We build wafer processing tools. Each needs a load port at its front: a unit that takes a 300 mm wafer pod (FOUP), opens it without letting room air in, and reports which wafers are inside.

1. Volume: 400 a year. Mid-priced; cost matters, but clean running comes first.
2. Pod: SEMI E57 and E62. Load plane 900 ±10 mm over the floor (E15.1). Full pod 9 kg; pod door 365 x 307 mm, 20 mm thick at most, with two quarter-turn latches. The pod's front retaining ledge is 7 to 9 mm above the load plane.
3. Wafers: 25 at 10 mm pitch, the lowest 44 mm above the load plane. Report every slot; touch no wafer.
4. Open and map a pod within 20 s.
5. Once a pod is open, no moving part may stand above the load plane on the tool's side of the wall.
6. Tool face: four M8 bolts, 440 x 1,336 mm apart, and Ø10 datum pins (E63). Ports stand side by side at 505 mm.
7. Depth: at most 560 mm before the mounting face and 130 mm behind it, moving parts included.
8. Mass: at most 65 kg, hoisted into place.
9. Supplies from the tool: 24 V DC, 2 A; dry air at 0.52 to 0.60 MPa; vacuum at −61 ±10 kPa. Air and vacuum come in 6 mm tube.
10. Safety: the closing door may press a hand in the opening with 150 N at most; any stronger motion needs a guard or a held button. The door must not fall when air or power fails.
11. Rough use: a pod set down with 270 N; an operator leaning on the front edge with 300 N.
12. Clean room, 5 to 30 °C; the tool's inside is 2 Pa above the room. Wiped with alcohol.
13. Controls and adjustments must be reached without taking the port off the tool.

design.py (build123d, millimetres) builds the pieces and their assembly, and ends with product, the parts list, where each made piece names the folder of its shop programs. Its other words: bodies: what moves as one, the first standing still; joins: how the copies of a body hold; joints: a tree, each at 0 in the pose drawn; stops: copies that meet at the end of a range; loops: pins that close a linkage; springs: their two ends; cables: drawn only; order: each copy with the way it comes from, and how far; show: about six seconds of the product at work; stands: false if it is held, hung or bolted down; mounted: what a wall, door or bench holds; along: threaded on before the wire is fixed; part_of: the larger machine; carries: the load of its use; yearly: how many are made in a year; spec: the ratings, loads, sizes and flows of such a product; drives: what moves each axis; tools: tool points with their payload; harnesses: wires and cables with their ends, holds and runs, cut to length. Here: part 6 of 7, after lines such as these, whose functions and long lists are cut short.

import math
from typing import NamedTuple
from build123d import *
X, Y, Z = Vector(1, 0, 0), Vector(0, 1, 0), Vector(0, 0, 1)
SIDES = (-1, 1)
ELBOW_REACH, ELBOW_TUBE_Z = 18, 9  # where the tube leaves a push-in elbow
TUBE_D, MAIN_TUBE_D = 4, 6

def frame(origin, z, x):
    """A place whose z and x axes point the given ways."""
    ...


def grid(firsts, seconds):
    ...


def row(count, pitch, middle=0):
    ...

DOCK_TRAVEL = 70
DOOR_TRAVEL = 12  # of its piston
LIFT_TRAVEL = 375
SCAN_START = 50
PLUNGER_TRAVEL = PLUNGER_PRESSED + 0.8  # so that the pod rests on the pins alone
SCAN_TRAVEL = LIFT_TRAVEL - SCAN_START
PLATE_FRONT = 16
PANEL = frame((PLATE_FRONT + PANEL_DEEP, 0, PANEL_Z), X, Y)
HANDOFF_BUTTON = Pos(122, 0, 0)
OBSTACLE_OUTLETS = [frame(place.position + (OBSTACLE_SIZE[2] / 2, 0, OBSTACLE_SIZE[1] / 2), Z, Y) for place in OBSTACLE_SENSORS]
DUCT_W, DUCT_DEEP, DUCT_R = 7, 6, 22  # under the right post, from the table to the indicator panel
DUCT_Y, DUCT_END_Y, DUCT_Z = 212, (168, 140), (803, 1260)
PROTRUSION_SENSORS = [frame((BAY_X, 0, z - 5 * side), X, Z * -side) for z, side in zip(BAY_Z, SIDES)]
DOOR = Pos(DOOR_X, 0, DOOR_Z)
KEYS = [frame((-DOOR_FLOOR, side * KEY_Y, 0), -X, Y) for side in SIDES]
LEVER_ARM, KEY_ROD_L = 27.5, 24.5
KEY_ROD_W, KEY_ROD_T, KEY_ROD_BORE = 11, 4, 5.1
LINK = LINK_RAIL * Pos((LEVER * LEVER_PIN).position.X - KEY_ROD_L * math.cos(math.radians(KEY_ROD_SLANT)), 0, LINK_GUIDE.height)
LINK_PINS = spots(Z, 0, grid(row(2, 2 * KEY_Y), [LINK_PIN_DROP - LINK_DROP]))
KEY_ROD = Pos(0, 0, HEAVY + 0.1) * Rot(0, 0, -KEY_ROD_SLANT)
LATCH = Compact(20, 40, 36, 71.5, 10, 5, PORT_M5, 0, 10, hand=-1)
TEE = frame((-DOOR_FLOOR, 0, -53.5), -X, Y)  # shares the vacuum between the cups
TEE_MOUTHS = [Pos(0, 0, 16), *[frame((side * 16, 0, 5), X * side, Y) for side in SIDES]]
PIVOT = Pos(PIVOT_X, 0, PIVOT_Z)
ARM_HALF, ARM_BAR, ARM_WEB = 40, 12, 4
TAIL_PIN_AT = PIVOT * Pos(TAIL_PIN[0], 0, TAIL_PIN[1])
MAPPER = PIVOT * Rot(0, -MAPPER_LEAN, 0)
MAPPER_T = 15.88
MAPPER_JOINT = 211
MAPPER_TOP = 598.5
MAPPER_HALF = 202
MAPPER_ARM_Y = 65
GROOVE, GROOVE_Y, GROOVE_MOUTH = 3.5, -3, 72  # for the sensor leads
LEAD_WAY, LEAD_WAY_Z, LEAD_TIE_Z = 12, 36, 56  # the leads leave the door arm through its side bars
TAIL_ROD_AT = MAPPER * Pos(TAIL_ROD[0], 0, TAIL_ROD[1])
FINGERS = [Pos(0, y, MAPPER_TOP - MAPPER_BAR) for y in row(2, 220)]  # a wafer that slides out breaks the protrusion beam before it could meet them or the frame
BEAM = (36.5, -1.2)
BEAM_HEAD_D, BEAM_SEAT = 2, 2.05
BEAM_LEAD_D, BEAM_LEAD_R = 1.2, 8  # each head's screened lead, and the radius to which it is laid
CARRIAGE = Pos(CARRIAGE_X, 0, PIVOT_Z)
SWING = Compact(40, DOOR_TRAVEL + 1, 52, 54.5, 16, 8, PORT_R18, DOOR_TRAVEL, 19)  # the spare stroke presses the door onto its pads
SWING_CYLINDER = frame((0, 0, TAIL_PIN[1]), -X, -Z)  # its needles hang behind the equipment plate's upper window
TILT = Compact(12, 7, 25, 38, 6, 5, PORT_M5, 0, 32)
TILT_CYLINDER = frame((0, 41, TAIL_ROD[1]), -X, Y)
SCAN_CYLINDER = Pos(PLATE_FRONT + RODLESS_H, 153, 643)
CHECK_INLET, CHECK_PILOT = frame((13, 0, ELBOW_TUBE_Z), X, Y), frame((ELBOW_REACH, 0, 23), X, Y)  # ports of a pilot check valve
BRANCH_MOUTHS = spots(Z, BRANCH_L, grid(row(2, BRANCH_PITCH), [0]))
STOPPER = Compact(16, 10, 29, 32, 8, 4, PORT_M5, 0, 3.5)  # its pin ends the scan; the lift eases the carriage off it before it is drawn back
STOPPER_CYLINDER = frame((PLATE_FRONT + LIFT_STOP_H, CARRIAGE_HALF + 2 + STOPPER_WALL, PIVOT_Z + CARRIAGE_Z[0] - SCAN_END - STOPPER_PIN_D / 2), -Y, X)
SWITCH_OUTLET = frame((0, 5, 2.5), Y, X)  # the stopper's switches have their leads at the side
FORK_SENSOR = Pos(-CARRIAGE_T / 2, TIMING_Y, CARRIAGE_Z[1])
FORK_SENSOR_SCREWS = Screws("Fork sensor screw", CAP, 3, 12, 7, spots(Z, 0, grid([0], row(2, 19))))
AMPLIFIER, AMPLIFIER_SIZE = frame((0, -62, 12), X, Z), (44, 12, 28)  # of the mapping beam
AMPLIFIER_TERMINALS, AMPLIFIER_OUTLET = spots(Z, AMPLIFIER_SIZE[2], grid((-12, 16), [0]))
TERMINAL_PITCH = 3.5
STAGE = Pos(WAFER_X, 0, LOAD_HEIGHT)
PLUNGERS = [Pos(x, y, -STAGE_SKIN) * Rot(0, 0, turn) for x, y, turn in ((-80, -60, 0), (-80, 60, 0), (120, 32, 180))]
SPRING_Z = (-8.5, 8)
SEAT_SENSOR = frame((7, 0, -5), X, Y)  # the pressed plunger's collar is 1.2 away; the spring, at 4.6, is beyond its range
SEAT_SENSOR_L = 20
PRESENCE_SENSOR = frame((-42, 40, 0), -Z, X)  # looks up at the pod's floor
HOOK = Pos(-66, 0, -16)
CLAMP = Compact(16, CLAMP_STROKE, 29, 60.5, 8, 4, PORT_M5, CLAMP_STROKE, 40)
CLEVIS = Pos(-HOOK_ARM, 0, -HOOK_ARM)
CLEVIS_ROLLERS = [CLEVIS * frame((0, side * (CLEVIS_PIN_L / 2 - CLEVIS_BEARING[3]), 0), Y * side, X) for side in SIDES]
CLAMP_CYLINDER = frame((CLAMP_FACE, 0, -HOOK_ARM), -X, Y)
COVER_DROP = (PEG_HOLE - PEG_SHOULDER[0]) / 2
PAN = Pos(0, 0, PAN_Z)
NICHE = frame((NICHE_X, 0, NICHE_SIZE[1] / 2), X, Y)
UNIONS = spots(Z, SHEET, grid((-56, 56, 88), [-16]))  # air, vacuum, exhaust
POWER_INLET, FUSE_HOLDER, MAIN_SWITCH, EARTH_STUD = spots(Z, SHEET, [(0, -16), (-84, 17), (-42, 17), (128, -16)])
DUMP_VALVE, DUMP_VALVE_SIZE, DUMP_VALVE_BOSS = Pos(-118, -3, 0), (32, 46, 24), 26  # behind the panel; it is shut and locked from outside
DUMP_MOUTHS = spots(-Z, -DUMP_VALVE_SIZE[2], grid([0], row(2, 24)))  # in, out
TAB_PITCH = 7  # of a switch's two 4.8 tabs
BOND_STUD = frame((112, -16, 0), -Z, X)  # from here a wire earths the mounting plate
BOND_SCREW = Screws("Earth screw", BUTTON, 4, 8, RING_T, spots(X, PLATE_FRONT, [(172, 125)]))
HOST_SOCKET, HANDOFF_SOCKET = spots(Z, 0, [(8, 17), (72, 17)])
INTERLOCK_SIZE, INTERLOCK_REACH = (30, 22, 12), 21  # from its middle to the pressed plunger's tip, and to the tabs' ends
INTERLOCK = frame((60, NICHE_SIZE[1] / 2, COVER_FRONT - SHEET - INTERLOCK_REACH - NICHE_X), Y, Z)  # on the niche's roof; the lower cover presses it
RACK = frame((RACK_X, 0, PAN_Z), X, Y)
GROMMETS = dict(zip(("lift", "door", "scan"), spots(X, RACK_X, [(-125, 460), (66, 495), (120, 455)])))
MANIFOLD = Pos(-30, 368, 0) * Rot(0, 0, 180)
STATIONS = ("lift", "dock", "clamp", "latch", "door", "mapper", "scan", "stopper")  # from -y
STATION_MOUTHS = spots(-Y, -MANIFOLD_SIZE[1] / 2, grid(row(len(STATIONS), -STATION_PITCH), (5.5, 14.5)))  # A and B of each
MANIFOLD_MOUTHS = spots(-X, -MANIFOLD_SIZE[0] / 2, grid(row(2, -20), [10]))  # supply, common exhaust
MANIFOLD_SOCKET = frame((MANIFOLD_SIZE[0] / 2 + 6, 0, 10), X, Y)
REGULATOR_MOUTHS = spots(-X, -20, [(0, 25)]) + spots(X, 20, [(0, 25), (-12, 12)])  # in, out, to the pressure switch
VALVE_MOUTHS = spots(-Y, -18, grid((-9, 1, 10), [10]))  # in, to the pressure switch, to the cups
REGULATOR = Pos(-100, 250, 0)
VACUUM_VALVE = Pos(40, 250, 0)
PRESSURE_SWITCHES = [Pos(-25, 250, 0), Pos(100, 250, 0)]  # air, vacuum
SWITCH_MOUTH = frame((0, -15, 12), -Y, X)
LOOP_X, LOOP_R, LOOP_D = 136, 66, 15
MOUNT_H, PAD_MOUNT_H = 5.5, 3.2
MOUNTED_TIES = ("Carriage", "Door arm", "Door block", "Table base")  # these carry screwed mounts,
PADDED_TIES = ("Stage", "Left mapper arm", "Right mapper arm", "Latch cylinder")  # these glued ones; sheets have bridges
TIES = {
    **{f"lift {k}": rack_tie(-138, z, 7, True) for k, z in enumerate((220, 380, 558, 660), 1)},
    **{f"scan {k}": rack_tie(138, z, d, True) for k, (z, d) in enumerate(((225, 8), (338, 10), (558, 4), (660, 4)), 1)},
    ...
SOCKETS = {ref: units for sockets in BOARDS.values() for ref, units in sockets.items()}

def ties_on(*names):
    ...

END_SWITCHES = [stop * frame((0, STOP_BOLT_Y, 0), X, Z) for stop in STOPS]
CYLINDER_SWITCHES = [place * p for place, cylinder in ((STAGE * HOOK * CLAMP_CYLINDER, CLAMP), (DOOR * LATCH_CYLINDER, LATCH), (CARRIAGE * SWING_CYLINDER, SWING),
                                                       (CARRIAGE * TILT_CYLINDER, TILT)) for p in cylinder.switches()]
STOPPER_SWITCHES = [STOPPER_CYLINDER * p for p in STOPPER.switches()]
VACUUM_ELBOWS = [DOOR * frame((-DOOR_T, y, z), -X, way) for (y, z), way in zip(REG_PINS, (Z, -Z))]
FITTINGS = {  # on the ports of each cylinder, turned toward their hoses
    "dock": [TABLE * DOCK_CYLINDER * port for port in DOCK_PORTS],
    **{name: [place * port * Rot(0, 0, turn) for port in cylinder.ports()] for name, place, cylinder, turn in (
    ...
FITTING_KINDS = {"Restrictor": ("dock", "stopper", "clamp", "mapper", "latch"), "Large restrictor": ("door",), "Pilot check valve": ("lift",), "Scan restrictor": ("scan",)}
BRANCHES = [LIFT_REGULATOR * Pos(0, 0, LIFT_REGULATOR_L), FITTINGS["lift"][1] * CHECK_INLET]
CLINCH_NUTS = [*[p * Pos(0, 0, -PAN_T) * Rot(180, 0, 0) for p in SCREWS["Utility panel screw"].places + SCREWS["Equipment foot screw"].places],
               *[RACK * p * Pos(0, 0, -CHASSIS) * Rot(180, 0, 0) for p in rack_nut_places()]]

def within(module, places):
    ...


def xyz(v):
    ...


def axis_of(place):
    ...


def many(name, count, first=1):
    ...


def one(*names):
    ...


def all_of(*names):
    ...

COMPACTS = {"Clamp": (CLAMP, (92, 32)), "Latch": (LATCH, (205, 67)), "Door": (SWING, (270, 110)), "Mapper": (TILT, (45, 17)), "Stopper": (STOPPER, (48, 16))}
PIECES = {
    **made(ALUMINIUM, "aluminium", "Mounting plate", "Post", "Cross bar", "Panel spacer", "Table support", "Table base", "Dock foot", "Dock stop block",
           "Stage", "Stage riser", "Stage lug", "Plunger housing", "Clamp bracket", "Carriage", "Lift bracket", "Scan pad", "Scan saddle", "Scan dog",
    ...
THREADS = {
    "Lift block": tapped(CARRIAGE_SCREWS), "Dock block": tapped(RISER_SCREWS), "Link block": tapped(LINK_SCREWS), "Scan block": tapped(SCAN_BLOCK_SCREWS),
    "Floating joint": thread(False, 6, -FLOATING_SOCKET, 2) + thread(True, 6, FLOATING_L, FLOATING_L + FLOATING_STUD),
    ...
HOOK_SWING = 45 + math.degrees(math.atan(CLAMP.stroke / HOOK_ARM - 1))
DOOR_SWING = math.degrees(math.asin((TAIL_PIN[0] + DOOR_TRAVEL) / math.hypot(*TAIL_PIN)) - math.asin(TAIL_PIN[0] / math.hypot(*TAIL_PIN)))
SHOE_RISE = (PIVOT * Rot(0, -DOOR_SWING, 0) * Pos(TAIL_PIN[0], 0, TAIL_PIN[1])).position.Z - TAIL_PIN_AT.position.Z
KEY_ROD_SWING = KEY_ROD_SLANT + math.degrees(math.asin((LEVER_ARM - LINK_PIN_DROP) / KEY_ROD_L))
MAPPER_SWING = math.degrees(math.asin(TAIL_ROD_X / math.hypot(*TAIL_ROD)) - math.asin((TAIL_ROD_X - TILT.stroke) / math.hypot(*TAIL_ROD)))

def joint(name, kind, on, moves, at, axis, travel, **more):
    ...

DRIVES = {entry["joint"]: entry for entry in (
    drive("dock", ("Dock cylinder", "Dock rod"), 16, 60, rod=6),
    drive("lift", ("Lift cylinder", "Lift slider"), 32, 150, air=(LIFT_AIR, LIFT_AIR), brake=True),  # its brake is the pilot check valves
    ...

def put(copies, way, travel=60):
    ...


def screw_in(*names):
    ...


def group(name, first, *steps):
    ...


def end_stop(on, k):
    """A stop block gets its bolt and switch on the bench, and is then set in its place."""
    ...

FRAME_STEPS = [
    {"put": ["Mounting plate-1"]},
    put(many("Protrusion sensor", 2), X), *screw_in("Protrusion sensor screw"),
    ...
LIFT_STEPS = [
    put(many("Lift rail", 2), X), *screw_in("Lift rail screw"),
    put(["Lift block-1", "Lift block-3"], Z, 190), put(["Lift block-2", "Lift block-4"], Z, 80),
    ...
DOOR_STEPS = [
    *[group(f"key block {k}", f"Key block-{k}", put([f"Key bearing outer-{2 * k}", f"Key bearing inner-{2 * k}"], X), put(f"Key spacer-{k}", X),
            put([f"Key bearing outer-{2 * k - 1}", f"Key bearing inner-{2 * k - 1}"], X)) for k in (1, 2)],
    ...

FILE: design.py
TABLE_STEPS = [
    put(many("Dowel", 2), X),
    *[group(f"support {k}", f"Table support-{k}", put(many("Dowel", 2, 7 + 2 * k), Y * -side)) for k, side in zip((1, 2), SIDES)],
    group("table", "Table base-1", put("@support 1", -Y), put("@support 2", Y), *screw_in("Table base screw"),
          put(many("Dock rail", 2), Z), *screw_in("Dock rail screw"),
          put(["Dock block-1", "Dock block-3"], X, 150), put(["Dock block-2", "Dock block-4"], X, 70),
          group("right riser", "Stage riser-2", put(many("Dowel", 2, 7), Z)), put("Stage riser-1", Z), put("@right riser", Z), *screw_in("Riser screw"),
          group("dock cylinder", one("Dock cylinder", "Dock rod"), put("Dock foot-1", -X), put("Dock cylinder nut-1", -X), put("Dock rod nut-1", -X),
                put("Floating joint-1", -X), put("Stage lug-2", -X)),
          put("@dock cylinder", Z), *screw_in("Dock foot screw"), put(many("Restrictor", 2), Y, 10),
          *end_stop("Dock stop block-1", 3), *end_stop("Dock stop block-2", 4), *screw_in("Dock stop screw"),
          put("Tie mount-6", -Z), put("Tie mount screw-6", -Z), put("Table belly-1", -Z), *screw_in("Belly screw")),
    put("@table", X, 120), *screw_in("Support screw"),
    group("table cover", "Table deck-1", put("Table skirt-1", -Z, 120)),
    {"put": ["@table cover"], "path": [[0, 0, 16], [30, 0, 0], [0, 0, 110]]}, *screw_in("Deck screw"),
    group("clamp", "Clamp bracket-1", put(one("Clamp cylinder", "Clamp rod"), X), put(many("Restrictor", 2, 5), Y), put(many("Cylinder switch", 2), X),
          put("Clamp clevis-1", -X), *screw_in("Clevis screw"), put("Clamp hook-1", Z), put("Hook pin-1", -Y), put("Clevis pin-1", -Y),
          *[put([f"Clevis bearing outer-{k}", f"Clevis bearing inner-{k}"], Y * side) for k, side in zip((1, 2), SIDES)],
          *screw_in("Clamp cylinder screw"),  # tightened while the rollers stand on their tracks
          put("Hose hanger-1", Y), *screw_in("Hose hanger screw")),
    *[group(f"plunger {k}", f"Plunger housing-{k}", put(f"Seat sensor-{k}", axis_of(place * SEAT_SENSOR)), put(f"Plunger spring-{k}", Z), put(f"Plunger-{k}", Z))
      for k, place in enumerate(PLUNGERS, 1)],
    group("stage", "Stage-1", put(many("Kinematic pin", 3), Z), put(many("Pin nut", 3), -Z), put(many("Tie pad", 2), -Z),
          *[put(f"@plunger {k}", -Z) for k in (1, 2, 3)], *screw_in("Plunger housing screw"),
          put("Presence sensor-1", -Z), put(many("Board spacer", 2, 3), -Z), put("Stage board-1", -Z), *screw_in("Stage board screw"),
          put("@clamp", -Z), *screw_in("Clamp bracket screw"), put("Stage lug-1", -Z), put(many("Stage lug screw", 2), Z)),
    put("@stage", Z, 100), *screw_in("Stage screw"), put(many("Stage lug screw", 2, 3), Z),
    put("Table hatch-1", -Z), *screw_in("Hatch screw"),
]
CONTROL_STEPS = [
    group("utility panel", "Utility panel-1", put("Earth stud-1", -X), put("Earth nut-1", X), put("Earth stud-2", X), put("Earth nut-2", -X),
          put(many("Small clinch nut", 2), -Z, 20), put("Interlock switch-1", Z), *screw_in("Interlock screw"),
          put(many("Bulkhead union", 3), X, 80), put(many("Union nut", 3), -X), put("Power inlet-1", X, 80), put("Inlet nut-1", -X),
          put("Fuse holder-1", X, 90), put("Fuse holder nut-1", -X), put("Main switch-1", X, 80),
          put(one("Host socket", "Handoff socket"), -X), put(many("Jack post", 4), X), put("Dump valve-1", -X), *screw_in("Dump valve screw")),
    group("pan", "Bottom pan-1", put(many("Clinch nut", 4), -Z)),
    put("@pan", X), *screw_in("Pan screw"),
    put("Carrier arm-1", X, 120), *screw_in("Carrier arm screw"), put("Hose shelf-1", X), *screw_in("Hose shelf screw"),
    put(many("Tie mount", 2), X), put(many("Tie mount screw", 2), X), put("Mapping amplifier-1", X), *screw_in("Amplifier screw"),
    put(many("Board spacer", 2), X), put("Carriage board-1", X), *screw_in("Carriage board screw"),
    put(many("Pillar", 4), X),
    group("controls", "Equipment plate-1", put(many("Clinch nut", len(CLINCH_NUTS) - 6, 5), -X), put(many("Clinch nut", 2, len(CLINCH_NUTS) - 1), X),
          put("Carrier anchor-1", -X), *screw_in("Carrier anchor screw"), put(many("Grommet", len(GROMMETS)), X),
          put(many("Standoff", 6, 5), -X), put("Controller board-1", X), *screw_in("Controller screw"),
          put(one("Valve manifold", "Filter regulator", "Vacuum valve", "Pressure switch", "Vacuum switch"), X),
          *screw_in("Manifold screw", "Regulator screw", "Vacuum valve screw", "Pressure switch screw"),
          put(many("Stay", 2), X), *screw_in("Rear stay screw")),
    {"put": ["@controls"], "path": [[0, 0, 3], [400, 0, 0]]}, *screw_in("Equipment plate screw", "Equipment foot screw"),
    put("@utility panel", X, 120), *screw_in("Utility panel screw", "Front stay screw"),
    {"put": ["Lower cover-1"], "path": [[0, 0, COVER_DROP], [8, 0, 0], [0, 0, -COVER_DROP], [320, 0, 0]]}, *screw_in("Lower cover screw"),
]

# ---------------------------------------------------------------- wires and hoses
SIGNAL_WIRE, SUPPLY_WIRE = "AWG28 flex", "AWG22"
SWITCH_LEAD, SENSOR_LEAD, FINE_LEAD = 2.6, 2.9, 2.2  # across the jackets
CONTROLS_IN = "Front stay screw-2"  # equipment plate and utility panel stand, the lower cover is still off
CARRIAGE_READY, STAGE_READY = "Carriage board screw-2", "Stage lug screw-2"
SWITCH_COPIES = many("Cylinder switch", len(CYLINDER_SWITCHES)) + many("Side lead switch", 2)
SWITCH_OUTLETS = [place * Rot(180, 0, 0) for place in CYLINDER_SWITCHES] + [place * SWITCH_OUTLET for place in STOPPER_SWITCHES]
ELBOW_MOUTH = frame((ELBOW_REACH, 0, ELBOW_TUBE_Z), X, Y)


def end(on, by, place, **more):
    """The wires or the hose leave along z of the place."""
    return {"on": on, "by": by, "at": xyz(place), "out": xyz(axis_of(place)), **more}


def lead(on, place):
    return end(on, "lead", place, row=xyz(Plane(place).x_dir), pitch=0.8)


def plugs(board, *refs, **more):
    return {ref: {"board": f"{board} board-1", "ref": ref, **more} for ref in refs}


def controller_plugs(*refs):
    return plugs("Controller", *refs, after=CONTROLS_IN)


def fitting_ends(station, port):
    """The mouths at one port of a cylinder. A check valve has three: for the valve's hose, the branch off it, and the pilot."""
    kind = next(kind for kind, stations in FITTING_KINDS.items() if station in stations)
    k, place = grid(FITTING_KINDS[kind], "AB").index((station, port)) + 1, FITTINGS[station]["AB".index(port)]
    if kind != "Pilot check valve":
        return [end(f"{kind}-{k}", "fitting", place * ELBOW_MOUTH)]
    branches = sorted(within(BRANCHES[k - 1], BRANCH_MOUTHS), key=lambda mouth: abs(mouth.position.Y))
    return [*[end(f"Branch fitting-{k}", "fitting", mouth) for mouth in branches], end(f"{kind}-{k}", "fitting", place * CHECK_PILOT)]


def valve_end(station, port):
    return end("Valve manifold-1", "fitting", RACK * MANIFOLD * STATION_MOUTHS[grid(STATIONS, "AB").index((station, port))], after=CONTROLS_IN)


def air_ends(*stations, **more):
    """Ports A and B of each valve, and the fittings on its cylinder."""
    ends = {}
    for station, port in grid(stations, "AB"):
        ends[f"{station} {port}"] = valve_end(station, port)
        ends[f"{station} port {port}"] = fitting_ends(station, port)[0] | more
    return ends


def switch_ends(cylinder, *names):
    """The leads of a cylinder's front and rear switch."""
    return {name: lead(SWITCH_COPIES[k], SWITCH_OUTLETS[k]) for k, name in enumerate(names, 2 * list(COMPACTS).index(cylinder))}


def tied(*names):
    holds = {}
    for name in names:
        on, place, d = TIES[name]
        copy, height = f"{on}-1", 0
        if on in MOUNTED_TIES:
            copy, height = f"Tie mount-{ties_on(*MOUNTED_TIES).index(place) + 1}", MOUNT_H
        elif on in PADDED_TIES:
            copy, height = f"Tie pad-{ties_on(*PADDED_TIES).index(place) + 1}", PAD_MOUNT_H
        holds[name] = {"tie": copy, "at": xyz(place * Pos(0, 0, height + d / 2)), "along": xyz(Plane(place).x_dir)}
    return holds


def at_step(step, entries):
    """Ends or holds that are fitted at another step than their harness."""
    return {name: {**entry, "after": step} for name, entry in entries.items()}


def stuck(by, on, at, along):
    return {"by": by, "on": on, "at": at, "along": xyz(along)}


def breakout(at, along):
    return {"at": list(at), "along": xyz(along.normalized())}


def hose(start, finish, d=TUBE_D):
    return {"kind": "PU hose", "d": d, "from": start, "to": finish}


def hoses(*stations):
    return [hose(f"{station} {port}", f"{station} port {port}") for station, port in grid(stations, "AB")]


def from_valves(stations, *lengths):
    """Runs from the manifold's ports to the breakout where their hoses gather."""
    return [[f"{station} {port}", length, "valves"] for (station, port), length in zip(grid(stations, "AB"), lengths)]


def cores(ref, unit, pins=range(1, 26)):
    """Net, pin of the board's socket, pin of the unit, colour and current of each core that goes to one unit."""
    order = [(name, net) for name, leads in SOCKETS[ref].items() for net in leads]
    return [[net, str(order.index((unit, net)) + 1), str(pin), colour, 0.15 if net in ("+24V", "24V_VALVES", "GND") else 0.05]
            for pin, (net, colour) in zip(pins, SOCKETS[ref][unit].items())]


def cable(ref, unit, kind, pins=range(1, 26), **more):
    return {"kind": kind, "from": ref, "to": unit, "cores": cores(ref, unit, pins), **more}


def sensor_leads(ref, d, *units, kind="cable"):
    """The jacketed leads that the units come with; of all units on the socket unless named."""
    return [cable(ref, unit, f"{len(SOCKETS[ref][unit])}x0.08 {kind}", d=d) for unit in units or SOCKETS[ref]]


def wires(ref, *units, size=SIGNAL_WIRE):
    return [[net, f"{ref}.{here}", f"{unit}.{there}", f"{size} {colour}", amps] for unit in units for net, here, there, colour, amps in cores(ref, unit)]


def lone_lead(board, ref, d, sensor, *via, after, **more):
    """The harness of a sensor that has a plug to itself."""
    unit, = SOCKETS[ref]
    return {"name": unit.capitalize(), "after": after, "ends": {**plugs(board, ref, **more), unit: sensor},
            "holds": tied(*[step for step in via if isinstance(step, str)]), "runs": [[ref, *via, unit]], "cables": sensor_leads(ref, d)}


def pilot_lines(station, *lengths):
    """Each check valve is opened by the air that goes to the cylinder's other end."""
    ends = {f"{mouth} {port}": entry for port in "AB" for mouth, entry in zip(("branch", "pilot"), fitting_ends(station, port)[1:])}
    top, foot = holds = tied(f"{station} pilot 1", f"{station} pilot 2")
    stretches = (("branch A", top), ("pilot A", top), (top, foot), (foot, "branch B"), (foot, "pilot B"))
    return {"name": f"{station.title()} pilots", "after": CONTROLS_IN, "ends": ends, "holds": holds,
            "runs": [[start, length, finish] for (start, finish), length in zip(stretches, lengths)],
            "cables": [hose("branch A", "pilot B"), hose("branch B", "pilot A")]}


PROXIMITY_LEADS = [lead(f"Proximity switch-{k}", place * Pos(0, 0, 31)) for k, place in enumerate(END_SWITCHES, 1)]
LIFT_HARNESS = {
    "name": "Lift", "after": CONTROLS_IN,
    "ends": {**controller_plugs("J6"), **air_ends("lift"), "lift up": PROXIMITY_LEADS[0], "lift down": PROXIMITY_LEADS[1]},
    "holds": {**tied("lift 1", "lift 2", "lift 3", "lift 4"), "grommet": breakout(xyz(GROMMETS["lift"]), X),
              "top": breakout((150, -138, 703), X - Z), "foot": breakout((135, -138, 160), X)},
    "runs": [["J6", 140, "grommet"], ["lift A", 80, "grommet"], ["lift B", 85, "grommet"],
             ["grommet", 108, "lift 3", 105, "lift 4", 50, "top"], ["top", 40, "lift port A"], ["top", 140, [60, -110, 745], "lift up"],
             ["grommet", 90, "lift 2", 165, "lift 1", 76, "foot"], ["foot", 46, "lift port B"], ["foot", 150, [62, -95, 92], "lift down"]],
    "cables": [*hoses("lift"), *sensor_leads("J6", SENSOR_LEAD)],
}
SCAN_HARNESS = {
    "name": "Scan", "after": CONTROLS_IN,
    "ends": {**controller_plugs("J10"), **air_ends("scan", "stopper"), **switch_ends("Stopper", "stopper out", "stopper back")},
    "holds": {**tied("scan 1", "scan 2", "scan 3", "scan 4"), "grommet": breakout(xyz(GROMMETS["scan"]), X), "valves": breakout((195, 45, 448), Y)},
    "runs": [*from_valves(("scan", "stopper"), 68, 66, 58, 56), ["valves", 85, "grommet"], ["J10", 95, "grommet"], ["grommet", 128, "scan 2", 115, "scan 1"],
             ["grommet", 110, "scan 3", 105, "scan 4", 130, "scan port A"], ["scan 2", 155, "scan port B"],
             ["scan 1", 170, [95, 151, 145], "stopper port A"], ["scan 1", 174, [95, 167, 145], "stopper port B"],
             ["scan 1", 195, [70, 163, 145], "stopper out"], ["scan 1", 172, [130, 155, 190], [65, 175, 214], "stopper back"]],
    "cables": [*hoses("scan", "stopper"), *sensor_leads("J10", SWITCH_LEAD)],
}
PILOT_HARNESS = pilot_lines("lift", 115, 155, 384, 140, 165)


def mapping_lead(name, hand, side):
    """End, holds and runs of one head of the mapping beam: its lead lies under the arm's strip, and under polyimide tape in the frame's groove."""
    def spot(y, z, x=(GROOVE - MAPPER_T) / 2):
        return xyz(MAPPER * Pos(x, side * y, z))

    k, arm_y, sill_z, side_y, top_z = SIDES.index(side), MAPPER_ARM_Y + GROOVE_Y, MAPPER_JOINT + GROOVE + 2, MAPPER_HALF - GROOVE, MAPPER_TOP - GROOVE
    finger_y, beam_z = FINGERS[1].position.Y, FINGERS[1].position.Z + BEAM[1]
    head = lead(f"Mapping sensor-{k + 1}", MAPPER * FINGERS[k] * frame((BEAM[0] - BEAM_HEAD_D / 2, 0, BEAM[1]), -X, Y))
    up, past = axis_of(MAPPER), 2 * BEAM_LEAD_R  # it is taped on both sides of each bend
    holds = tied(f"{hand} mapper") | {f"{hand} tape {n}": stuck("tape", "Mapping frame-1", spot(y, z), along) for n, (y, z, along) in enumerate((
        (arm_y + past, sill_z, Y), (side_y - past, sill_z, Y), (side_y, sill_z + past, up), (side_y, (sill_z + top_z) / 2, up), (side_y, top_z - past, up),
        (side_y - past, top_z, Y), (finger_y + 30, top_z, Y)), 1)}
    (arm, *tape), half = holds, (top_z - sill_z) / 2 - past
    free = ["pivot", 125, spot(8, 7, 28), spot(16, 28, 5), spot(ARM_HALF - ARM_BAR, LEAD_WAY_Z, 0), spot(ARM_HALF, LEAD_WAY_Z, 0), arm]
    bedded = [arm, 175.5, spot(arm_y - 7, GROOVE_MOUTH - 3), spot(arm_y, GROOVE_MOUTH + 6), spot(arm_y, sill_z - past), spot(arm_y + 2, sill_z - 2), tape[0], 104.5, tape[1],
              28, spot(side_y - 2, sill_z + 2), tape[2], half, tape[3], half, tape[4], 28.5, spot(side_y - 2, top_z - 2), tape[5], 42.5, tape[6],
              69, spot(finger_y + BEAM_LEAD_R, beam_z), spot(finger_y + 2, beam_z, -4), spot(finger_y, beam_z, 1), name]
    return {name: head}, holds, [free, bedded]


EMITTER, RECEIVER = mapping_lead("beam emitter", "left", -1), mapping_lead("beam receiver", "right", 1)
DOOR_STATIONS = ("latch", "door", "mapper")
DOOR_HARNESS = {  # laid into door, arm and mapper on the bench; its tail is threaded through the carriage when the opener goes on
    "name": "Door", "after": "Door arm screw-4",
    "ends": {**controller_plugs("J7"), **plugs("Carriage", "J21", after=CARRIAGE_READY), **air_ends("latch"), **air_ends("door", "mapper", after=CARRIAGE_READY),
             **plugs("Carriage", "J22", after=CARRIAGE_READY, fitted_in_place=True),  # three leads are laid, cut, then pinned into this housing
             **switch_ends("Latch", "unlatched", "latched"), **EMITTER[0], **RECEIVER[0], "tee": end("Vacuum tee-1", "fitting", DOOR * TEE * TEE_MOUTHS[0]),
             "amplifier": lead("Mapping amplifier-1", CARRIAGE * AMPLIFIER * AMPLIFIER_OUTLET) | {"after": CARRIAGE_READY},
             "heads": end("Mapping amplifier-1", "spring", CARRIAGE * AMPLIFIER * AMPLIFIER_TERMINALS, row=xyz(Z), pitch=TERMINAL_PITCH, after=CARRIAGE_READY),
             "vacuum": end("Vacuum valve-1", "fitting", RACK * VACUUM_VALVE * VALVE_MOUTHS[2], after=CONTROLS_IN)},
    "holds": {**tied("arm 1", "arm 2", "door"), **EMITTER[1], **RECEIVER[1],
              **at_step(CARRIAGE_READY, tied("moving 1", "moving 2", "shelf", "mapper cylinder")), **at_step(CONTROLS_IN, tied("vacuum out", "fixed 1", "fixed 2")),
              "valves": breakout((205, 0, 472), Y + Z), "grommet": breakout(xyz(GROMMETS["door"]), X), "carriage": breakout((128, -52, 655), Y + Z - X),
              "pivot": breakout((32, 0, 651), X), "latch": breakout((-29, 95, 1040), Z)},
    "runs": [*from_valves(DOOR_STATIONS, 85, 85, 80, 80, 80, 75), ["valves", 85, "grommet"], ["J7", 65, "grommet"],
             ["vacuum", 155, [196, 56, 208], [208, 65, 240], "vacuum out", 220, [205, 66, 450], "grommet"],
             ["grommet", 85, "fixed 1", 24, "fixed 2"], {"via": ["fixed 2", 440, [LOOP_X, 0, 315], "moving 2"], "cover": "braid"},
             ["moving 2", 24, "moving 1", 48, "carriage", 76, "J21"], ["carriage", 150, [80, -42, 565], "door port A"], ["carriage", 140, [102, -42, 565], "door port B"],
             ["carriage", 190, [105, 25, 690], "mapper cylinder", 51, "mapper port A"], ["mapper cylinder", 58, "mapper port B"], ["J22", 80, [102, -4, 668], "shelf"],
             ["carriage", 85, "shelf", 47, "pivot", 145, [-22, 0, 678], "arm 1", 125, "arm 2", 110, "door", 44, "tee"], *EMITTER[2], *RECEIVER[2],
             ["door", 130, [-35, 50, 1003], "latch", 135, [-29, 80, 1085], [-29, 52, 1086], "latch port A"], ["latch", 60, "latch port B"],
             ["latch", 97, [-32, 56, 1051.5], "unlatched"], ["latch", 62, "latched"],
             ["shelf", 100, [100, -30, 643], "heads"], ["J22", 115, [100, -35, 694], "amplifier"]],
    "cables": [*hoses(*DOOR_STATIONS), hose("vacuum", "tee"), cable("J7", "J21", "12x0.08 robot cable"),
               *[{"kind": "1x0.05 screened robot cable", "d": BEAM_LEAD_D, "from": "heads", "to": f"beam {head}",  # the amplifier holds both screens at 0 V
                  "cores": [[head.upper(), str(pin), "1", colour, 0.05], [f"{head.upper()}_SCREEN", str(screen), "2", "screen", 0.05]]}
                 for head, colour, pin, screen in (("emitter", "red", 1, 2), ("receiver", "white", 4, 3))],
               *sensor_leads("J22", SWITCH_LEAD, "latched", "unlatched", kind="robot cable"), *sensor_leads("J22", SENSOR_LEAD, "amplifier")],
}
CARRIAGE_HARNESSES = [
    {"name": "Carriage switches", "after": CARRIAGE_READY,
     "ends": {**plugs("Carriage", "J23"), **switch_ends("Door", "shut", "open"), **switch_ends("Mapper", "mapper in", "mapper out")},
     "holds": {**tied("carriage switches"), "cylinders": breakout((105, 36, 580), X)},
     "runs": [["J23", 85, [82, 26, 664], "carriage switches", 70, "cylinders"], ["cylinders", 90, [130, 8, 585], "open"], ["cylinders", 115, [128, 34, 598], [110, 23.5, 575], "shut"],
              ["cylinders", 85, [122, 46, 572], [93, 41, 561], "mapper in"], ["cylinders", 75, [122, 40, 558], "mapper out"]],
     "cables": sensor_leads("J23", SWITCH_LEAD)},
    lone_lead("Carriage", "J24", SENSOR_LEAD, lead("Fork sensor-1", CARRIAGE * FORK_SENSOR * frame((10, 0, FORK_SENSOR_SCREWS.grip / 2), X, Y)), 110, [88, 62, 696], after=CARRIAGE_READY),
]
BEAM_LEADS = [lead(f"Protrusion sensor-{k}", place * frame((-5, 0, 1.75), -X, Y)) for k, place in enumerate(PROTRUSION_SENSORS, 1)]
TABLE_HARNESS = {  # laid before the deck goes on; the stage is plugged while it lies beside the deck's opening
    "name": "Table", "after": "Support screw-6",
    "ends": {**controller_plugs("J8"), **plugs("Stage", "J31", after=STAGE_READY), **air_ends("dock"), **air_ends("clamp", after=STAGE_READY),
             "undocked": PROXIMITY_LEADS[2], "docked": PROXIMITY_LEADS[3], "protrusion emitter": BEAM_LEADS[0]},
    "holds": {**tied("stage loop", "dock", "under base"), **at_step(STAGE_READY, tied("hanger")), **at_step(CONTROLS_IN, tied("table 1", "table 2")),
              "valves": breakout((205, -80, 455), Z - Y), "belly": breakout((205, -110, 742), Z), "nose": breakout((430, 70, 805), Z)},
    "runs": [*from_valves(("dock", "clamp"), 63, 58, 68, 64), ["valves", 130, [188, -142, 505], "table 1", 135, "table 2", 90, "belly"], ["J8", 90, "belly"],
             {"via": ["belly", 135, [232, -104, 780], "dock"], "cover": "spiral"}, ["dock", 205, "nose", 62, "dock port A"], ["nose", 62, "dock port B"],
             ["dock", 160, [376, -43, 820], "undocked"], ["belly", 130, "under base", 180, [78, -64, 828], [110, -61, 845], "docked"],
             ["under base", 172, [80, -62, 815], [55, -20, 834], [24, 0, 835], "protrusion emitter"],
             {"via": ["belly", 82, [182, -110, 776], "stage loop"], "cover": "spiral"}, {"via": ["stage loop", 295, [72, -43, 786], "hanger"], "cover": "braid"},
             ["hanger", 53, "clamp port A"], ["hanger", 97, "clamp port B"], ["hanger", 115, "J31"]],
    "cables": [*hoses("dock", "clamp"), cable("J8", "J31", "8x0.08 robot cable"), *sensor_leads("J8", SENSOR_LEAD, "undocked", "docked"),
               *sensor_leads("J8", FINE_LEAD, "protrusion emitter")],
}
SEAT_LEADS = [lead(f"Seat sensor-{k}", STAGE * place * SEAT_SENSOR * Pos(0, 0, SEAT_SENSOR_L)) for k, place in enumerate(PLUNGERS, 1)]
ON_STAGE = {"after": STAGE_READY, "keyed": "by the colours of their housings"}
STAGE_HARNESSES = [
    lone_lead("Stage", "J32", FINE_LEAD, SEAT_LEADS[0], 85, [246, 18, 873], "stage left", 60, **ON_STAGE),
    lone_lead("Stage", "J33", FINE_LEAD, SEAT_LEADS[1], 40, **ON_STAGE),
    lone_lead("Stage", "J35", FINE_LEAD, lead("Presence sensor-1", STAGE * PRESENCE_SENSOR * Pos(0, 0, SEAT_SENSOR_L)), 85, [234, 56, 840], **ON_STAGE),
    {"name": "Stage front", "after": STAGE_READY, "ends": {**plugs("Stage", "J34"), "seat 3": SEAT_LEADS[2], **switch_ends("Clamp", "unclamped", "clamped")},
     "holds": tied("stage front"),
     "runs": [["J34", 40, "stage front", 50, "seat 3"], ["stage front", 92, [314, 10, 868], [300, 0, 866.5], "unclamped"], ["stage front", 66, [314, 10, 855], "clamped"]],
     "cables": [*sensor_leads("J34", FINE_LEAD, "seat 3"), *sensor_leads("J34", SWITCH_LEAD, "unclamped", "clamped")]},
]


def in_duct(y, z):
    return [PLATE_FRONT - DUCT_DEEP / 2, round(y, 1), round(z, 1)]


def duct_bend(z, start):
    """Points round a quarter turn of the duct about the height z."""
    return [in_duct(DUCT_Y - DUCT_R + DUCT_R * math.cos(a), z + DUCT_R * math.sin(a)) for a in map(math.radians, range(start, start + 91, 30))]


OBSTACLE_LEADS = [lead(f"Obstacle sensor-{k}", place) for k, place in enumerate(OBSTACLE_OUTLETS, 1)]
LOWER_BEND, UPPER_BEND = duct_bend(DUCT_Z[0] + DUCT_R, -90), duct_bend(DUCT_Z[1] - DUCT_R, 0)
BARRIERS_ON = "Obstacle sensor screw-4"  # the post has not yet closed the duct
INDICATOR_HARNESSES = [
    {"name": "Indicator", "after": BARRIERS_ON, "ends": {**controller_plugs("J9"), **plugs("Indicator", "J41")},
     "holds": {**at_step("Support screw-6", tied("indicator")),
               "duct foot": stuck("tape", "Mounting plate-1", LOWER_BEND[1], Y.rotate(Axis.X, 30)),
               "duct head": stuck("tape", "Mounting plate-1", UPPER_BEND[2], Y.rotate(Axis.X, -30)), "duct top": stuck("tape", "Mounting plate-1", in_duct(186, DUCT_Z[1]), Y)},
     "runs": [["J9", 160, [200, 120, 755], "indicator", 184, [100, 158, 795], [35, 170, 799], LOWER_BEND[0], "duct foot"],
              ["duct foot", 460, *LOWER_BEND[2:], *[in_duct(DUCT_Y, z) for z in row(5, 95, sum(DUCT_Z) / 2)], *UPPER_BEND[:2], "duct head"],  # loose under the post: the old cable draws a new one through, without its housing
              ["duct head", 15.5, "duct top", 122, [20, 162, 1268], [21, 140, 1286], [23, 115, 1287], "J41"]],
     "cables": [cable("J9", "J41", "14x0.08 cable")]},
    {"name": "Obstacle receiver", "after": BARRIERS_ON,
     "ends": {**plugs("Indicator", "J42"), "obstacle receiver": OBSTACLE_LEADS[1], "button": lead("Handoff button-1", PANEL * HANDOFF_BUTTON * frame((0, 0, -16), -Z, X))},
     "runs": [["J42", 114, [28, 125, 1257], [29, 150, 1261], [26, 172, 1264], "obstacle receiver"], ["J42", 55, [20, 108, 1264], "button"]],
     "wires": wires("J42", "button"), "cables": sensor_leads("J42", SENSOR_LEAD, "obstacle receiver")},
    lone_lead("Indicator", "J43", SENSOR_LEAD, OBSTACLE_LEADS[0], 112, [23, -155, 1287], after=BARRIERS_ON),
    {"name": "Protrusion receiver", "after": BARRIERS_ON, "ends": {**plugs("Indicator", "J44"), "protrusion receiver": BEAM_LEADS[1]},
     "holds": {"lintel": stuck("tape", "Mounting plate-1", [PLATE_FRONT + FINE_LEAD / 2, -35, 1276], Y)},
     "runs": [["J44", 155, [24, -128, 1267], [22, -133, 1259], [20, -122, 1252], [19, -80, 1257], "lintel", 46, [17.5, -6, 1274], "protrusion receiver"]],
     "cables": sensor_leads("J44", FINE_LEAD)},
]


def behind_niche(on, by, place, depth, pitch):
    return end(on, by, PAN * NICHE * place * frame((0, 0, -depth), -Z, X), row=xyz(Y), pitch=pitch)


SUPPLY_SWITCHES = list(zip(one("Pressure switch", "Vacuum switch"), within(RACK, PRESSURE_SWITCHES)))
UTILITY_HARNESS = {
    "name": "Utility", "after": CONTROLS_IN,
    "ends": {**controller_plugs("J1", "J2", "J3", "J5"),
             "inlet": behind_niche("Power inlet-1", "solder", POWER_INLET, 12, 4), "fuse": behind_niche("Fuse holder-1", "solder", FUSE_HOLDER, 32, 5),
             "switch": behind_niche("Main switch-1", "spade 4.8", MAIN_SWITCH, 17.1, TAB_PITCH), "host": behind_niche("Host socket-1", "solder", HOST_SOCKET, 10, 2.8),
             "handoff": behind_niche("Handoff socket-1", "solder", HANDOFF_SOCKET, 10, 1.4), "vacuum valve": lead("Vacuum valve-1", RACK * VACUUM_VALVE * frame((0, 52, 10), Y, X)),
             "interlock": end("Interlock switch-1", "spade 4.8", PAN * NICHE * INTERLOCK * frame((-INTERLOCK_REACH, 0, INTERLOCK_SIZE[2] / 2), -X, Y), row=xyz(Y), pitch=TAB_PITCH),
             **{f"{name} switch": lead(copy, place * frame((0, 15, 12), Y, X)) for name, (copy, place) in zip(("air", "vacuum"), SUPPLY_SWITCHES)}},
    "holds": {**tied("utility 1", "utility 2", "utility 3"), "switches": breakout((188, 120, 322), Y), "sockets": breakout((205, 100, 95), Y + Z), "power": breakout((200, 30, 80), Y)},
    "runs": [["J1", 65, "utility 1"], ["J2", 110, "utility 1"], ["J3", 170, "utility 1"], ["J5", 85, "utility 1"],
             {"via": ["utility 1", 180, "utility 2", 190, "utility 3", 105, "sockets", 80, "power"], "cover": "sleeve"},
             {"via": ["utility 2", 50, "switches"], "cover": "sleeve"}, ["switches", 60, "vacuum switch"], ["switches", 95, "vacuum valve"], ["switches", 180, [190, 20, 322], "air switch"],
             ["sockets", 67, "handoff"], ["utility 3", 160, "interlock"], ["power", 62, "host"], ["power", 85, "inlet"], ["power", 140, "fuse"], ["power", 95, "switch"]],
    "wires": [["24V_TOOL", "inlet.1", "fuse.1", f"{SUPPLY_WIRE} red", 2], ["24V_FUSED", "fuse.2", "switch.1", f"{SUPPLY_WIRE} red", 2],
              ["24V_IN", "switch.2", "J1.1", f"{SUPPLY_WIRE} red", 2], ["GND", "inlet.3", "J1.2", f"{SUPPLY_WIRE} blue", 2],
              *wires("J1", "interlock", size=SUPPLY_WIRE)],
    "cables": [cable("J2", "host", "3x0.08 screened cable", (2, 3, 5)),  # RS-232C as a DCE
               cable("J3", "handoff", "20x0.08 cable", (*range(1, 9), *range(14, 22), 23, 24, 25)), *sensor_leads("J5", SENSOR_LEAD)],
}
EARTH_HARNESS = {
    "name": "Earth", "after": CONTROLS_IN,
    "ends": {"stud": end("Earth stud-2", "ring M4", PAN * NICHE * BOND_STUD * frame((0, 0, 0), X, Y), row=xyz(-X)),
             "plate": end("Mounting plate-1", "ring M4", BOND_SCREW.places[0] * frame((0, 0, 0), -Y, X), row=xyz(X))},
    "holds": tied("earth"), "runs": [["stud", 180, [190, 172, 13], [155, 172, 12], "earth", 175, [48, 172, 60], "plate"]], "wires": [["PE", "stud.1", "plate.1", "1.5 mm2 green-yellow"]],
}
VALVE_HARNESS = {
    "name": "Valves", "after": CONTROLS_IN,
    "ends": {**controller_plugs("J4"), "manifold": end("Valve manifold-1", "D-sub 25", RACK * MANIFOLD * MANIFOLD_SOCKET, row=xyz(Z), exit=xyz(X))},
    "holds": tied("valves"), "runs": [["J4", 155, [196, -146, 622], "valves", 205, [240, -130, 420], "manifold"]],
    "cables": [cable("J4", "manifold", "18x0.08 cable", [k + coil for k in range(1, len(STATIONS) + 1) for coil in (0, 13)] + [13])],  # coils A on 1 to 8, B on 14 to 21, common 13
}


def single_hose(name, d, start, finish, *via, after=CONTROLS_IN):
    """start and finish: a copy and its mouth."""
    return {"name": name, "after": after, "ends": {"start": end(start[0], "fitting", start[1]), "finish": end(finish[0], "fitting", finish[1])},
            "holds": tied(*[step for step in via if isinstance(step, str)]), "runs": [["start", *via, "finish"]], "cables": [hose("start", "finish", d)]}


def mouths(on, module, places):
    return [(on, module * place) for place in places]


UNION_ENDS = [(f"Bulkhead union-{k}", PAN * NICHE * place * frame((0, 0, -22), -Z, X)) for k, place in enumerate(UNIONS, 1)]
SWITCH_ENDS = [(copy, place * SWITCH_MOUTH) for copy, place in SUPPLY_SWITCHES]
CUP_ENDS = [(f"Vacuum elbow-{k}", place * ELBOW_MOUTH) for k, place in enumerate(VACUUM_ELBOWS, 1)]
REGULATOR_ENDS, MANIFOLD_ENDS = mouths("Filter regulator-1", RACK * REGULATOR, REGULATOR_MOUTHS), mouths("Valve manifold-1", RACK * MANIFOLD, MANIFOLD_MOUTHS)
DUMP_ENDS = mouths("Dump valve-1", PAN * NICHE * DUMP_VALVE, DUMP_MOUTHS)
VALVE_ENDS, TEE_ENDS = mouths("Vacuum valve-1", RACK * VACUUM_VALVE, VALVE_MOUTHS), mouths("Vacuum tee-1", DOOR * TEE, TEE_MOUTHS)
HOSE_HARNESSES = [
    single_hose("Air inlet", MAIN_TUBE_D, UNION_ENDS[0], DUMP_ENDS[0], 115, [200, -87, 32]),
    single_hose("Regulator supply", MAIN_TUBE_D, DUMP_ENDS[1], REGULATOR_ENDS[0], 140, [192, -130, 90], "air in", 125, [192, -150, 235]),
    single_hose("Manifold supply", MAIN_TUBE_D, REGULATOR_ENDS[1], MANIFOLD_ENDS[0], 270, [210, -45, 290], [215, 60, 318], [195, 82, 350]),
    single_hose("Air gauge line", TUBE_D, REGULATOR_ENDS[2], SWITCH_ENDS[0], 125, [184, -44, 205]),
    single_hose("Exhaust", MAIN_TUBE_D, MANIFOLD_ENDS[1], UNION_ENDS[2], 255, [180, 125, 340], "exhaust", 230, [186, 120, 55]),
    single_hose("Vacuum inlet", MAIN_TUBE_D, UNION_ENDS[1], VALVE_ENDS[0], 145, [186, 66, 60], "vacuum in", 130, [178, 36, 200]),
    single_hose("Vacuum gauge line", TUBE_D, VALVE_ENDS[1], SWITCH_ENDS[1], 140, [196, 70, 190]),
    single_hose("Lower cup", TUBE_D, TEE_ENDS[1], CUP_ENDS[0], 77, after="Vacuum tee screw-2"),
    single_hose("Upper cup", TUBE_D, TEE_ENDS[2], CUP_ENDS[1], 85, [-20, 46, 1002], "upper cup", 100, [-22, 60, 1085], after="Vacuum tee screw-2"),
]

product = {
    "name": "300 mm FOUP load port",
    "yearly": 400,
    "part_of": "wafer processing tool",
    "stands": False,
    "mounted": many("Post", 2),

    "pieces": {name: {**entry, **({"threads": THREADS[name]} if name in THREADS else {})} for name, entry in PIECES.items()},
    "bodies": {
        "frame": ["Mounting plate-1"],
        "stage": [*one("Stage", "Dock rod", "Dock rod nut", "Clamp bracket", "Clamp cylinder", "Hook pin", "Hose hanger"), *many("Tie pad", 2), *many("Dock block", 4), *many("Stage riser", 2),
                  "Floating joint-1", *many("Dowel", 2, 7), *many("Stage lug", 2), *many("Restrictor", 2, 5), *many("Cylinder switch", 2),
                  *one("Presence sensor", "Stage board"), *many("Board spacer", 2, 3), *all_of("Stage board screw"),
                  *[copy for name in ("Kinematic pin", "Pin nut", "Plunger housing", "Plunger spring", "Seat sensor") for copy in many(name, 3)],
                  *all_of("Riser screw", "Stage screw", "Stage lug screw", "Plunger housing screw", "Clamp bracket screw", "Clamp cylinder screw", "Hose hanger screw")],
        **{f"plunger {k}": [f"Plunger-{k}"] for k in (1, 2, 3)},
        "hook": ["Clamp hook-1"],
        "clamp rod": one("Clamp rod", "Clamp clevis", "Clevis pin", "Clevis screw") + many("Clevis bearing inner", 2),
        **{f"roller {k}": [f"Clevis bearing outer-{k}"] for k in (1, 2)},
        "carriage": [*one("Carriage", "Lift slider", "Lift bracket", "Scan dog", "Fork sensor", "Door cylinder", "Mapper cylinder", "Carrier arm"),
                     *one("Hose shelf", "Carriage board"), *many("Board spacer", 2), *many("Tie mount", 2), *many("Tie mount screw", 2),
                     "Mapping amplifier-1", *many("Lift block", 4), *many("Dowel", 2, 5), *many("Pivot bearing outer", 2), *many("Pivot seal", 2),
                     *many("Pivot block", 2), *many("Cylinder switch", 4, 5), *many("Restrictor", 2, 7), *many("Large restrictor", 2),
                     *all_of("Carriage screw", "Amplifier screw", "Lift bracket screw", "Scan dog screw", "Fork sensor screw", "Pivot block screw",
                             "Door cylinder screw", "Mapper cylinder screw", "Carrier arm screw", "Hose shelf screw", "Carriage board screw")],
        "door": [*one("Port door", "Door arm", "Pivot shaft", "Door block", "Door cover", "Left cover cheek", "Right cover cheek", "Link rail", "Latch mount", "Latch cylinder"),
                 "Vacuum tee-1", "Tie pad-5", *many("Dowel", 2, 3), *many("Tie mount", 3, 3), *many("Tie mount screw", 3, 3), *all_of("Vacuum tee screw"),
                 *[copy for name in ("Pivot bearing inner", "Pivot spacer", "Pivot collar", "Set screw", "Arm pin", "Bumper", "Registration pin", "Cup insert", "Suction cup",
                                     "Cup ring", "Vacuum elbow", "Key block") for copy in many(name, 2)],
                 *many("Key bearing outer", 4), *many("Restrictor", 2, 9), *many("Cylinder switch", 2, 3),
                 *all_of("Door block screw", "Door arm screw", "Door cover screw", "Key block screw", "Link rail screw", "Latch mount screw", "Latch cylinder screw")],
        "door rod": one("Door rod", "Door knuckle"),
        "shoe": ["Knuckle shoe-1"],
        "link": [*one("Latch link", "Link lug", "Latch rod"), *many("Link block", 2), *many("Link pin", 2), *many("Link washer", 8),
                 *all_of("Link screw", "Link lug screw", "Latch rod screw")],
        **{f"key {k}": [f"Latch key-{k}", f"Key lever-{k}", f"Key spacer-{k}", f"Cross pin-{k}", f"Link pin-{k + 2}", *many("Key bearing inner", 2, 2 * k - 1)] for k in (1, 2)},
        **{f"key rod {k}": [f"Key rod-{k}"] for k in (1, 2)},
        "mapper": [*one("Mapping frame", "Left mapper arm", "Right mapper arm", "Tail rod"), *many("Tie pad", 2, 3),
                   *[copy for name in ("Mapper bush", "Groove strip", "Tail lug", "Tail set screw", "Sensor finger", "Mapping sensor", "Head set screw") for copy in many(name, 2)],
                   *all_of("Strip screw", "Tail lug screw", "Mapping frame screw", "Finger screw")],
        "mapper rod": one("Mapper rod", "Mapper rod nut", "Mapper knuckle"),
        "scan slider": [*one("Scan slider", "Scan pad", "Scan saddle"), *many("Scan block", 2), "Stop bolt-5", "Stop nut-5", *all_of("Scan block screw", "Scan saddle screw")],
        "stopper": one("Stopper rod", "Stopper pin"),
    },
    # Screws, studs and set screws on the moving bodies are set with threadlocker, which is no join here; bumpers and tie pads are self-adhesive
    "joins": [
        ["Table skirt-1", "Table deck-1", "weld"],  # TIG, stitched inside
        ["Left cover cheek-1", "Door cover-1", "weld"], ["Right cover cheek-1", "Door cover-1", "weld"],  # TIG, dressed flush
        *[[copy, "Indicator panel-1", "press"] for copy in many("Light pipe", 8) + many("Standoff", 4)],
        *[[copy, "Equipment plate-1", "press"] for copy in many("Standoff", 6, 5) + many("Clinch nut", len(CLINCH_NUTS) - 4, 5)],
        *[[copy, "Bottom pan-1", "press"] for copy in many("Clinch nut", 4)],
        *[[copy, "Equipment plate-1", "snap"] for copy in many("Grommet", len(GROMMETS))],
        *[[pad, on, "glue"] for pad, on in zip(many("Tie pad", 5), one("Stage", *PADDED_TIES))],
        *[[copy, "Utility panel-1", "press"] for copy in many("Earth stud", 2) + many("Small clinch nut", 2)], ["Main switch-1", "Utility panel-1", "snap"],
        *[[copy, seat, "press"] for k, seat in enumerate([*one("Mounting plate", "Port door", "Carriage"), "Stage riser-2", *many("Table support", 2)])
          for copy in many("Dowel", 2, 2 * k + 1)],
        ["Hook pin-1", "Clamp bracket-1", "press"], ["Clevis pin-1", "Clamp clevis-1", "press"], *[[copy, "Clevis pin-1", "press"] for copy in many("Clevis bearing inner", 2)],
        ["Mapper bush-1", "Left mapper arm-1", "press"], ["Mapper bush-2", "Right mapper arm-1", "press"], ["Stopper bush-1", "Stopper bracket-1", "press"],
        *[join for k in (1, 2) for join in (
            [f"Pivot bearing outer-{k}", f"Pivot block-{k}", "press"], [f"Pivot seal-{k}", f"Pivot block-{k}", "press"],
            [f"Pivot bearing inner-{k}", "Pivot shaft-1", "press"],
            [f"Arm pin-{k}", "Door arm-1", "press"], [f"Bumper-{k}", "Port door-1", "glue"], [f"Suction cup-{k}", f"Cup insert-{k}", "overmould"],
            [f"Link pin-{k}", "Latch link-1", "press"], [f"Link pin-{k + 2}", f"Key lever-{k}", "press"], [f"Cross pin-{k}", f"Key lever-{k}", "press"])],
        *[[copy, f"{name} cylinder-1", "clamp"] for k, name in enumerate(COMPACTS) for copy in SWITCH_COPIES[2 * k:2 * k + 2]],
        *[[f"Key bearing outer-{k}", f"Key block-{(k + 1) // 2}", "press"] for k in (1, 2, 3, 4)],
    ],
    "joints": [
        joint("dock", "slide", "frame", "stage", STAGE, -X, DOCK_TRAVEL),
        *[joint(f"seat {k}", "slide", "stage", f"plunger {k}", STAGE * place, -Z, PLUNGER_TRAVEL) for k, place in enumerate(PLUNGERS, 1)],
        joint("clamp", "slide", "stage", "clamp rod", STAGE * HOOK * CLAMP_CYLINDER, X, CLAMP.stroke),
        joint("hook", "hinge", "stage", "hook", STAGE * HOOK, -Y, HOOK_SWING),
        *[{"name": f"roller {k}", "type": "hinge", "on": "clamp rod", "moves": f"roller {k}", "at": xyz(STAGE * HOOK * place), "axis": xyz(Y)}
          for k, place in enumerate(CLEVIS_ROLLERS, 1)],
        # From 50 down the carriage rests on the scan pad and the two slides move together
        joint("lift", "slide", "frame", "carriage", CARRIAGE, -Z, LIFT_TRAVEL, after={"door": DOOR_TRAVEL, "scan": SCAN_TRAVEL}),
        joint("door", "slide", "carriage", "door rod", CARRIAGE * SWING_CYLINDER, X, DOOR_TRAVEL),
        joint("door swing", "hinge", "carriage", "door", PIVOT, -Y, DOOR_SWING),
        joint("shoe", "slide", "door rod", "shoe", TAIL_PIN_AT, Z, SHOE_RISE),
        joint("latch", "slide", "door", "link", DOOR * LINK, -Y, LATCH.stroke),
        *[joint(f"key {k}", "hinge", "door", f"key {k}", DOOR * key, -X, 90) for k, key in enumerate(KEYS, 1)],
        *[joint(f"key rod {k}", "hinge", "link", f"key rod {k}", DOOR * LINK * pin * KEY_ROD, -X, KEY_ROD_SWING) for k, pin in enumerate(LINK_PINS, 1)],
        joint("mapper", "slide", "carriage", "mapper rod", CARRIAGE * TILT_CYLINDER, -X, TILT.stroke, after={"door": DOOR_TRAVEL, "lift": SCAN_START}),
        joint("mapper swing", "hinge", "carriage", "mapper", PIVOT, Y, MAPPER_SWING, after={"door": DOOR_TRAVEL, "lift": SCAN_START}),
        joint("scan", "slide", "frame", "scan slider", SCAN_CYLINDER, -Z, SCAN_TRAVEL),
        joint("stopper", "slide", "frame", "stopper", STOPPER_CYLINDER, -Y, STOPPER.stroke),
    ],
    "loops": [
        {"type": "slot", "between": ["hook", "clamp rod"], "at": xyz(STAGE * HOOK * CLEVIS), "axis": xyz(Y), "along": xyz((X + Z).normalized())},
        {"between": ["shoe", "door"], "at": xyz(TAIL_PIN_AT), "axis": xyz(Y)},
        {"type": "slot", "between": ["mapper rod", "mapper"], "at": xyz(TAIL_ROD_AT * Pos(0, TILT_CYLINDER.position.Y, 0)), "axis": xyz(Y), "along": xyz(Z)},
        *[{"between": [f"key rod {k}", f"key {k}"], "at": xyz(DOOR * LINK * pin * KEY_ROD * Pos(KEY_ROD_L, 0, KEY_ROD_T / 2)), "axis": xyz(X)} for k, pin in enumerate(LINK_PINS, 1)],
    ],
    "stops": [
        {"joint": "dock", "at": 0, "between": ["Stage lug-1", "Stop bolt-3"]}, {"joint": "dock", "at": DOCK_TRAVEL, "between": ["Stage lug-1", "Stop bolt-4"]},
        {"joint": "lift", "at": 0, "between": ["Carriage-1", "Stop bolt-1"]}, {"joint": "lift", "at": LIFT_TRAVEL, "between": ["Carriage-1", "Stop bolt-2"]},
        *[{"joint": f"seat {k}", "at": at, "between": [f"Plunger-{k}", other]} for k in (1, 2, 3) for at, other in ((0, "Stage-1"), (PLUNGER_TRAVEL, f"Plunger housing-{k}"))],
        *[{"joint": name.lower(), "at": at, "between": one(f"{name} rod", f"{name} cylinder")} for name, (c, _) in COMPACTS.items() if c != SWING for at in (0, c.stroke)],
        {"joint": "door", "at": 0, "between": ["Bumper-1", "Mounting plate-1"]}, {"joint": "door", "at": DOOR_TRAVEL, "between": one("Door rod", "Door cylinder")},
        *[{"joint": "scan", "at": at, "between": one("Scan slider", "Scan cylinder")} for at in (0, SCAN_TRAVEL)],
    ],
    "springs": [{"copy": f"Plunger spring-{k}", "from": ["stage", xyz(STAGE * place * Pos(0, 0, SPRING_Z[0]))], "to": [f"plunger {k}", xyz(STAGE * place * Pos(0, 0, SPRING_Z[1]))]}
                for k, place in enumerate(PLUNGERS, 1)],
    "drives": list(DRIVES.values()),
    "tools": [{"on": "Stage-1", "at": xyz(STAGE), "payload_kg": 9}, {"on": "Port door-1", "at": xyz(DOOR), "payload_kg": 1}],  # a full pod; its door
    "carries": [{"on": many("Kinematic pin", 3), "newtons": 90}],
    # Supplies, all from the tool, ending at the utility panel:
    #   24 V DC, 2 A: M12 inlet, fuse T3.15 A, main switch, controller. The tool's emergency stop cuts it. Earth: stud, bonding wire, mounting plate.
    #   Air, 0.52 to 0.60 MPa, 30 L/min: union 1, dump valve, filter regulator set to 0.52 MPa, pressure switch, manifold; its exhaust leaves by union 3. 6 mm tube.
    #   Vacuum, -61 kPa, 10 L/min: union 2, vacuum valve, vacuum switch set to -36 kPa, hanging loop, door arm, tee, both cups.
    # Outputs of the controller:
    #   Manifold, 0.4 W a coil, by an 18-core cable: lift, dock, clamp, latch, door, mapper, scan and stopper, with two 4 mm tubes each.
    #   The lift has a check valve at each end, piloted with 0.42 MPa from the other end's tube. It rises on 0.42 MPa. It goes down on its weight and the 0.1 MPa
    #   of the regulator at its top port (208 N against 125 N of friction at most), and the air under the piston leaves by needle, valve and piped exhaust.
    #   The scan pad stands on the full pressure (255 N). It goes down on 0.2 MPa of its own (98 N against 75 N of friction at most), metered out at its throttle
    #   plate, and the carriage follows it. The other throttle plates meter the air into lift, dock and door, so that an empty cylinder sets off gently.
    #   The door shuts on 0.35 MPa: 440 N, 32 N m, 130 N at the sill. A docked pod guards the window; without one, lift and door close only while the handoff
    #   button is held. A door that is stopped on its way to the window swings open again.
    #   The latch unlocks on 0.39 MPa: 123 N both ways, and 2.8 to 3.5 N m for the two keys together, which is also the most that one binding key can take.
    #   The coils' common runs through the interlock switch. With the cover off or the 24 V cut, dock, door and scan (5/3, exhaust centre) lose their air and
    #   can be pushed by hand; the door's weight keeps it at either end. The lift's check valves lock. Clamp, latch, mapper and stopper (5/2) keep their position.
    #   Without cover or air the controller drops the manifold's coils, at rest too, and nothing moves again until the host resets and closes the port.
    #   Before service: shut and lock the dump valve in the niche and switch off, which empties every cylinder but the lift. Then press the release buttons of
    #   its check valves, the upper one last: the carriage sinks through its needle onto its stop.
    #   Vacuum valve, 1 W, by its lead. Eight lamps on the indicator board.
    # Inputs of the controller:
    #   Carriage board, by a 12-core robot cable in the hanging loop: two switches each of latch, door and mapper; fork sensor; the mapping beam's amplifier.
    #   Stage board, by an 8-core robot cable in the table's loop: three seat sensors, presence sensor, two clamp switches.
    #   Indicator board, by a 14-core cable in the duct under the right post: obstacle beam, upper protrusion head, handoff button.
    #   By their own leads: two switches each of dock, lift and stopper; lower protrusion head; pressure switch, vacuum switch and interlock switch.
    #   RS-232C by a screened cable and E84 by a 20-core cable from their sockets.
    "cables": [],
    "harnesses": [LIFT_HARNESS, SCAN_HARNESS, PILOT_HARNESS, DOOR_HARNESS, *CARRIAGE_HARNESSES, TABLE_HARNESS, *STAGE_HARNESSES, *INDICATOR_HARNESSES,
                  UTILITY_HARNESS, EARTH_HARNESS, VALVE_HARNESS, *HOSE_HARNESSES],
    # Cups reach the bench moulded onto their inserts, the two weldments joined and coated, and guide blocks on their rails
    "order": FRAME_STEPS + LIFT_STEPS + DOOR_STEPS + TABLE_STEPS + CONTROL_STEPS,
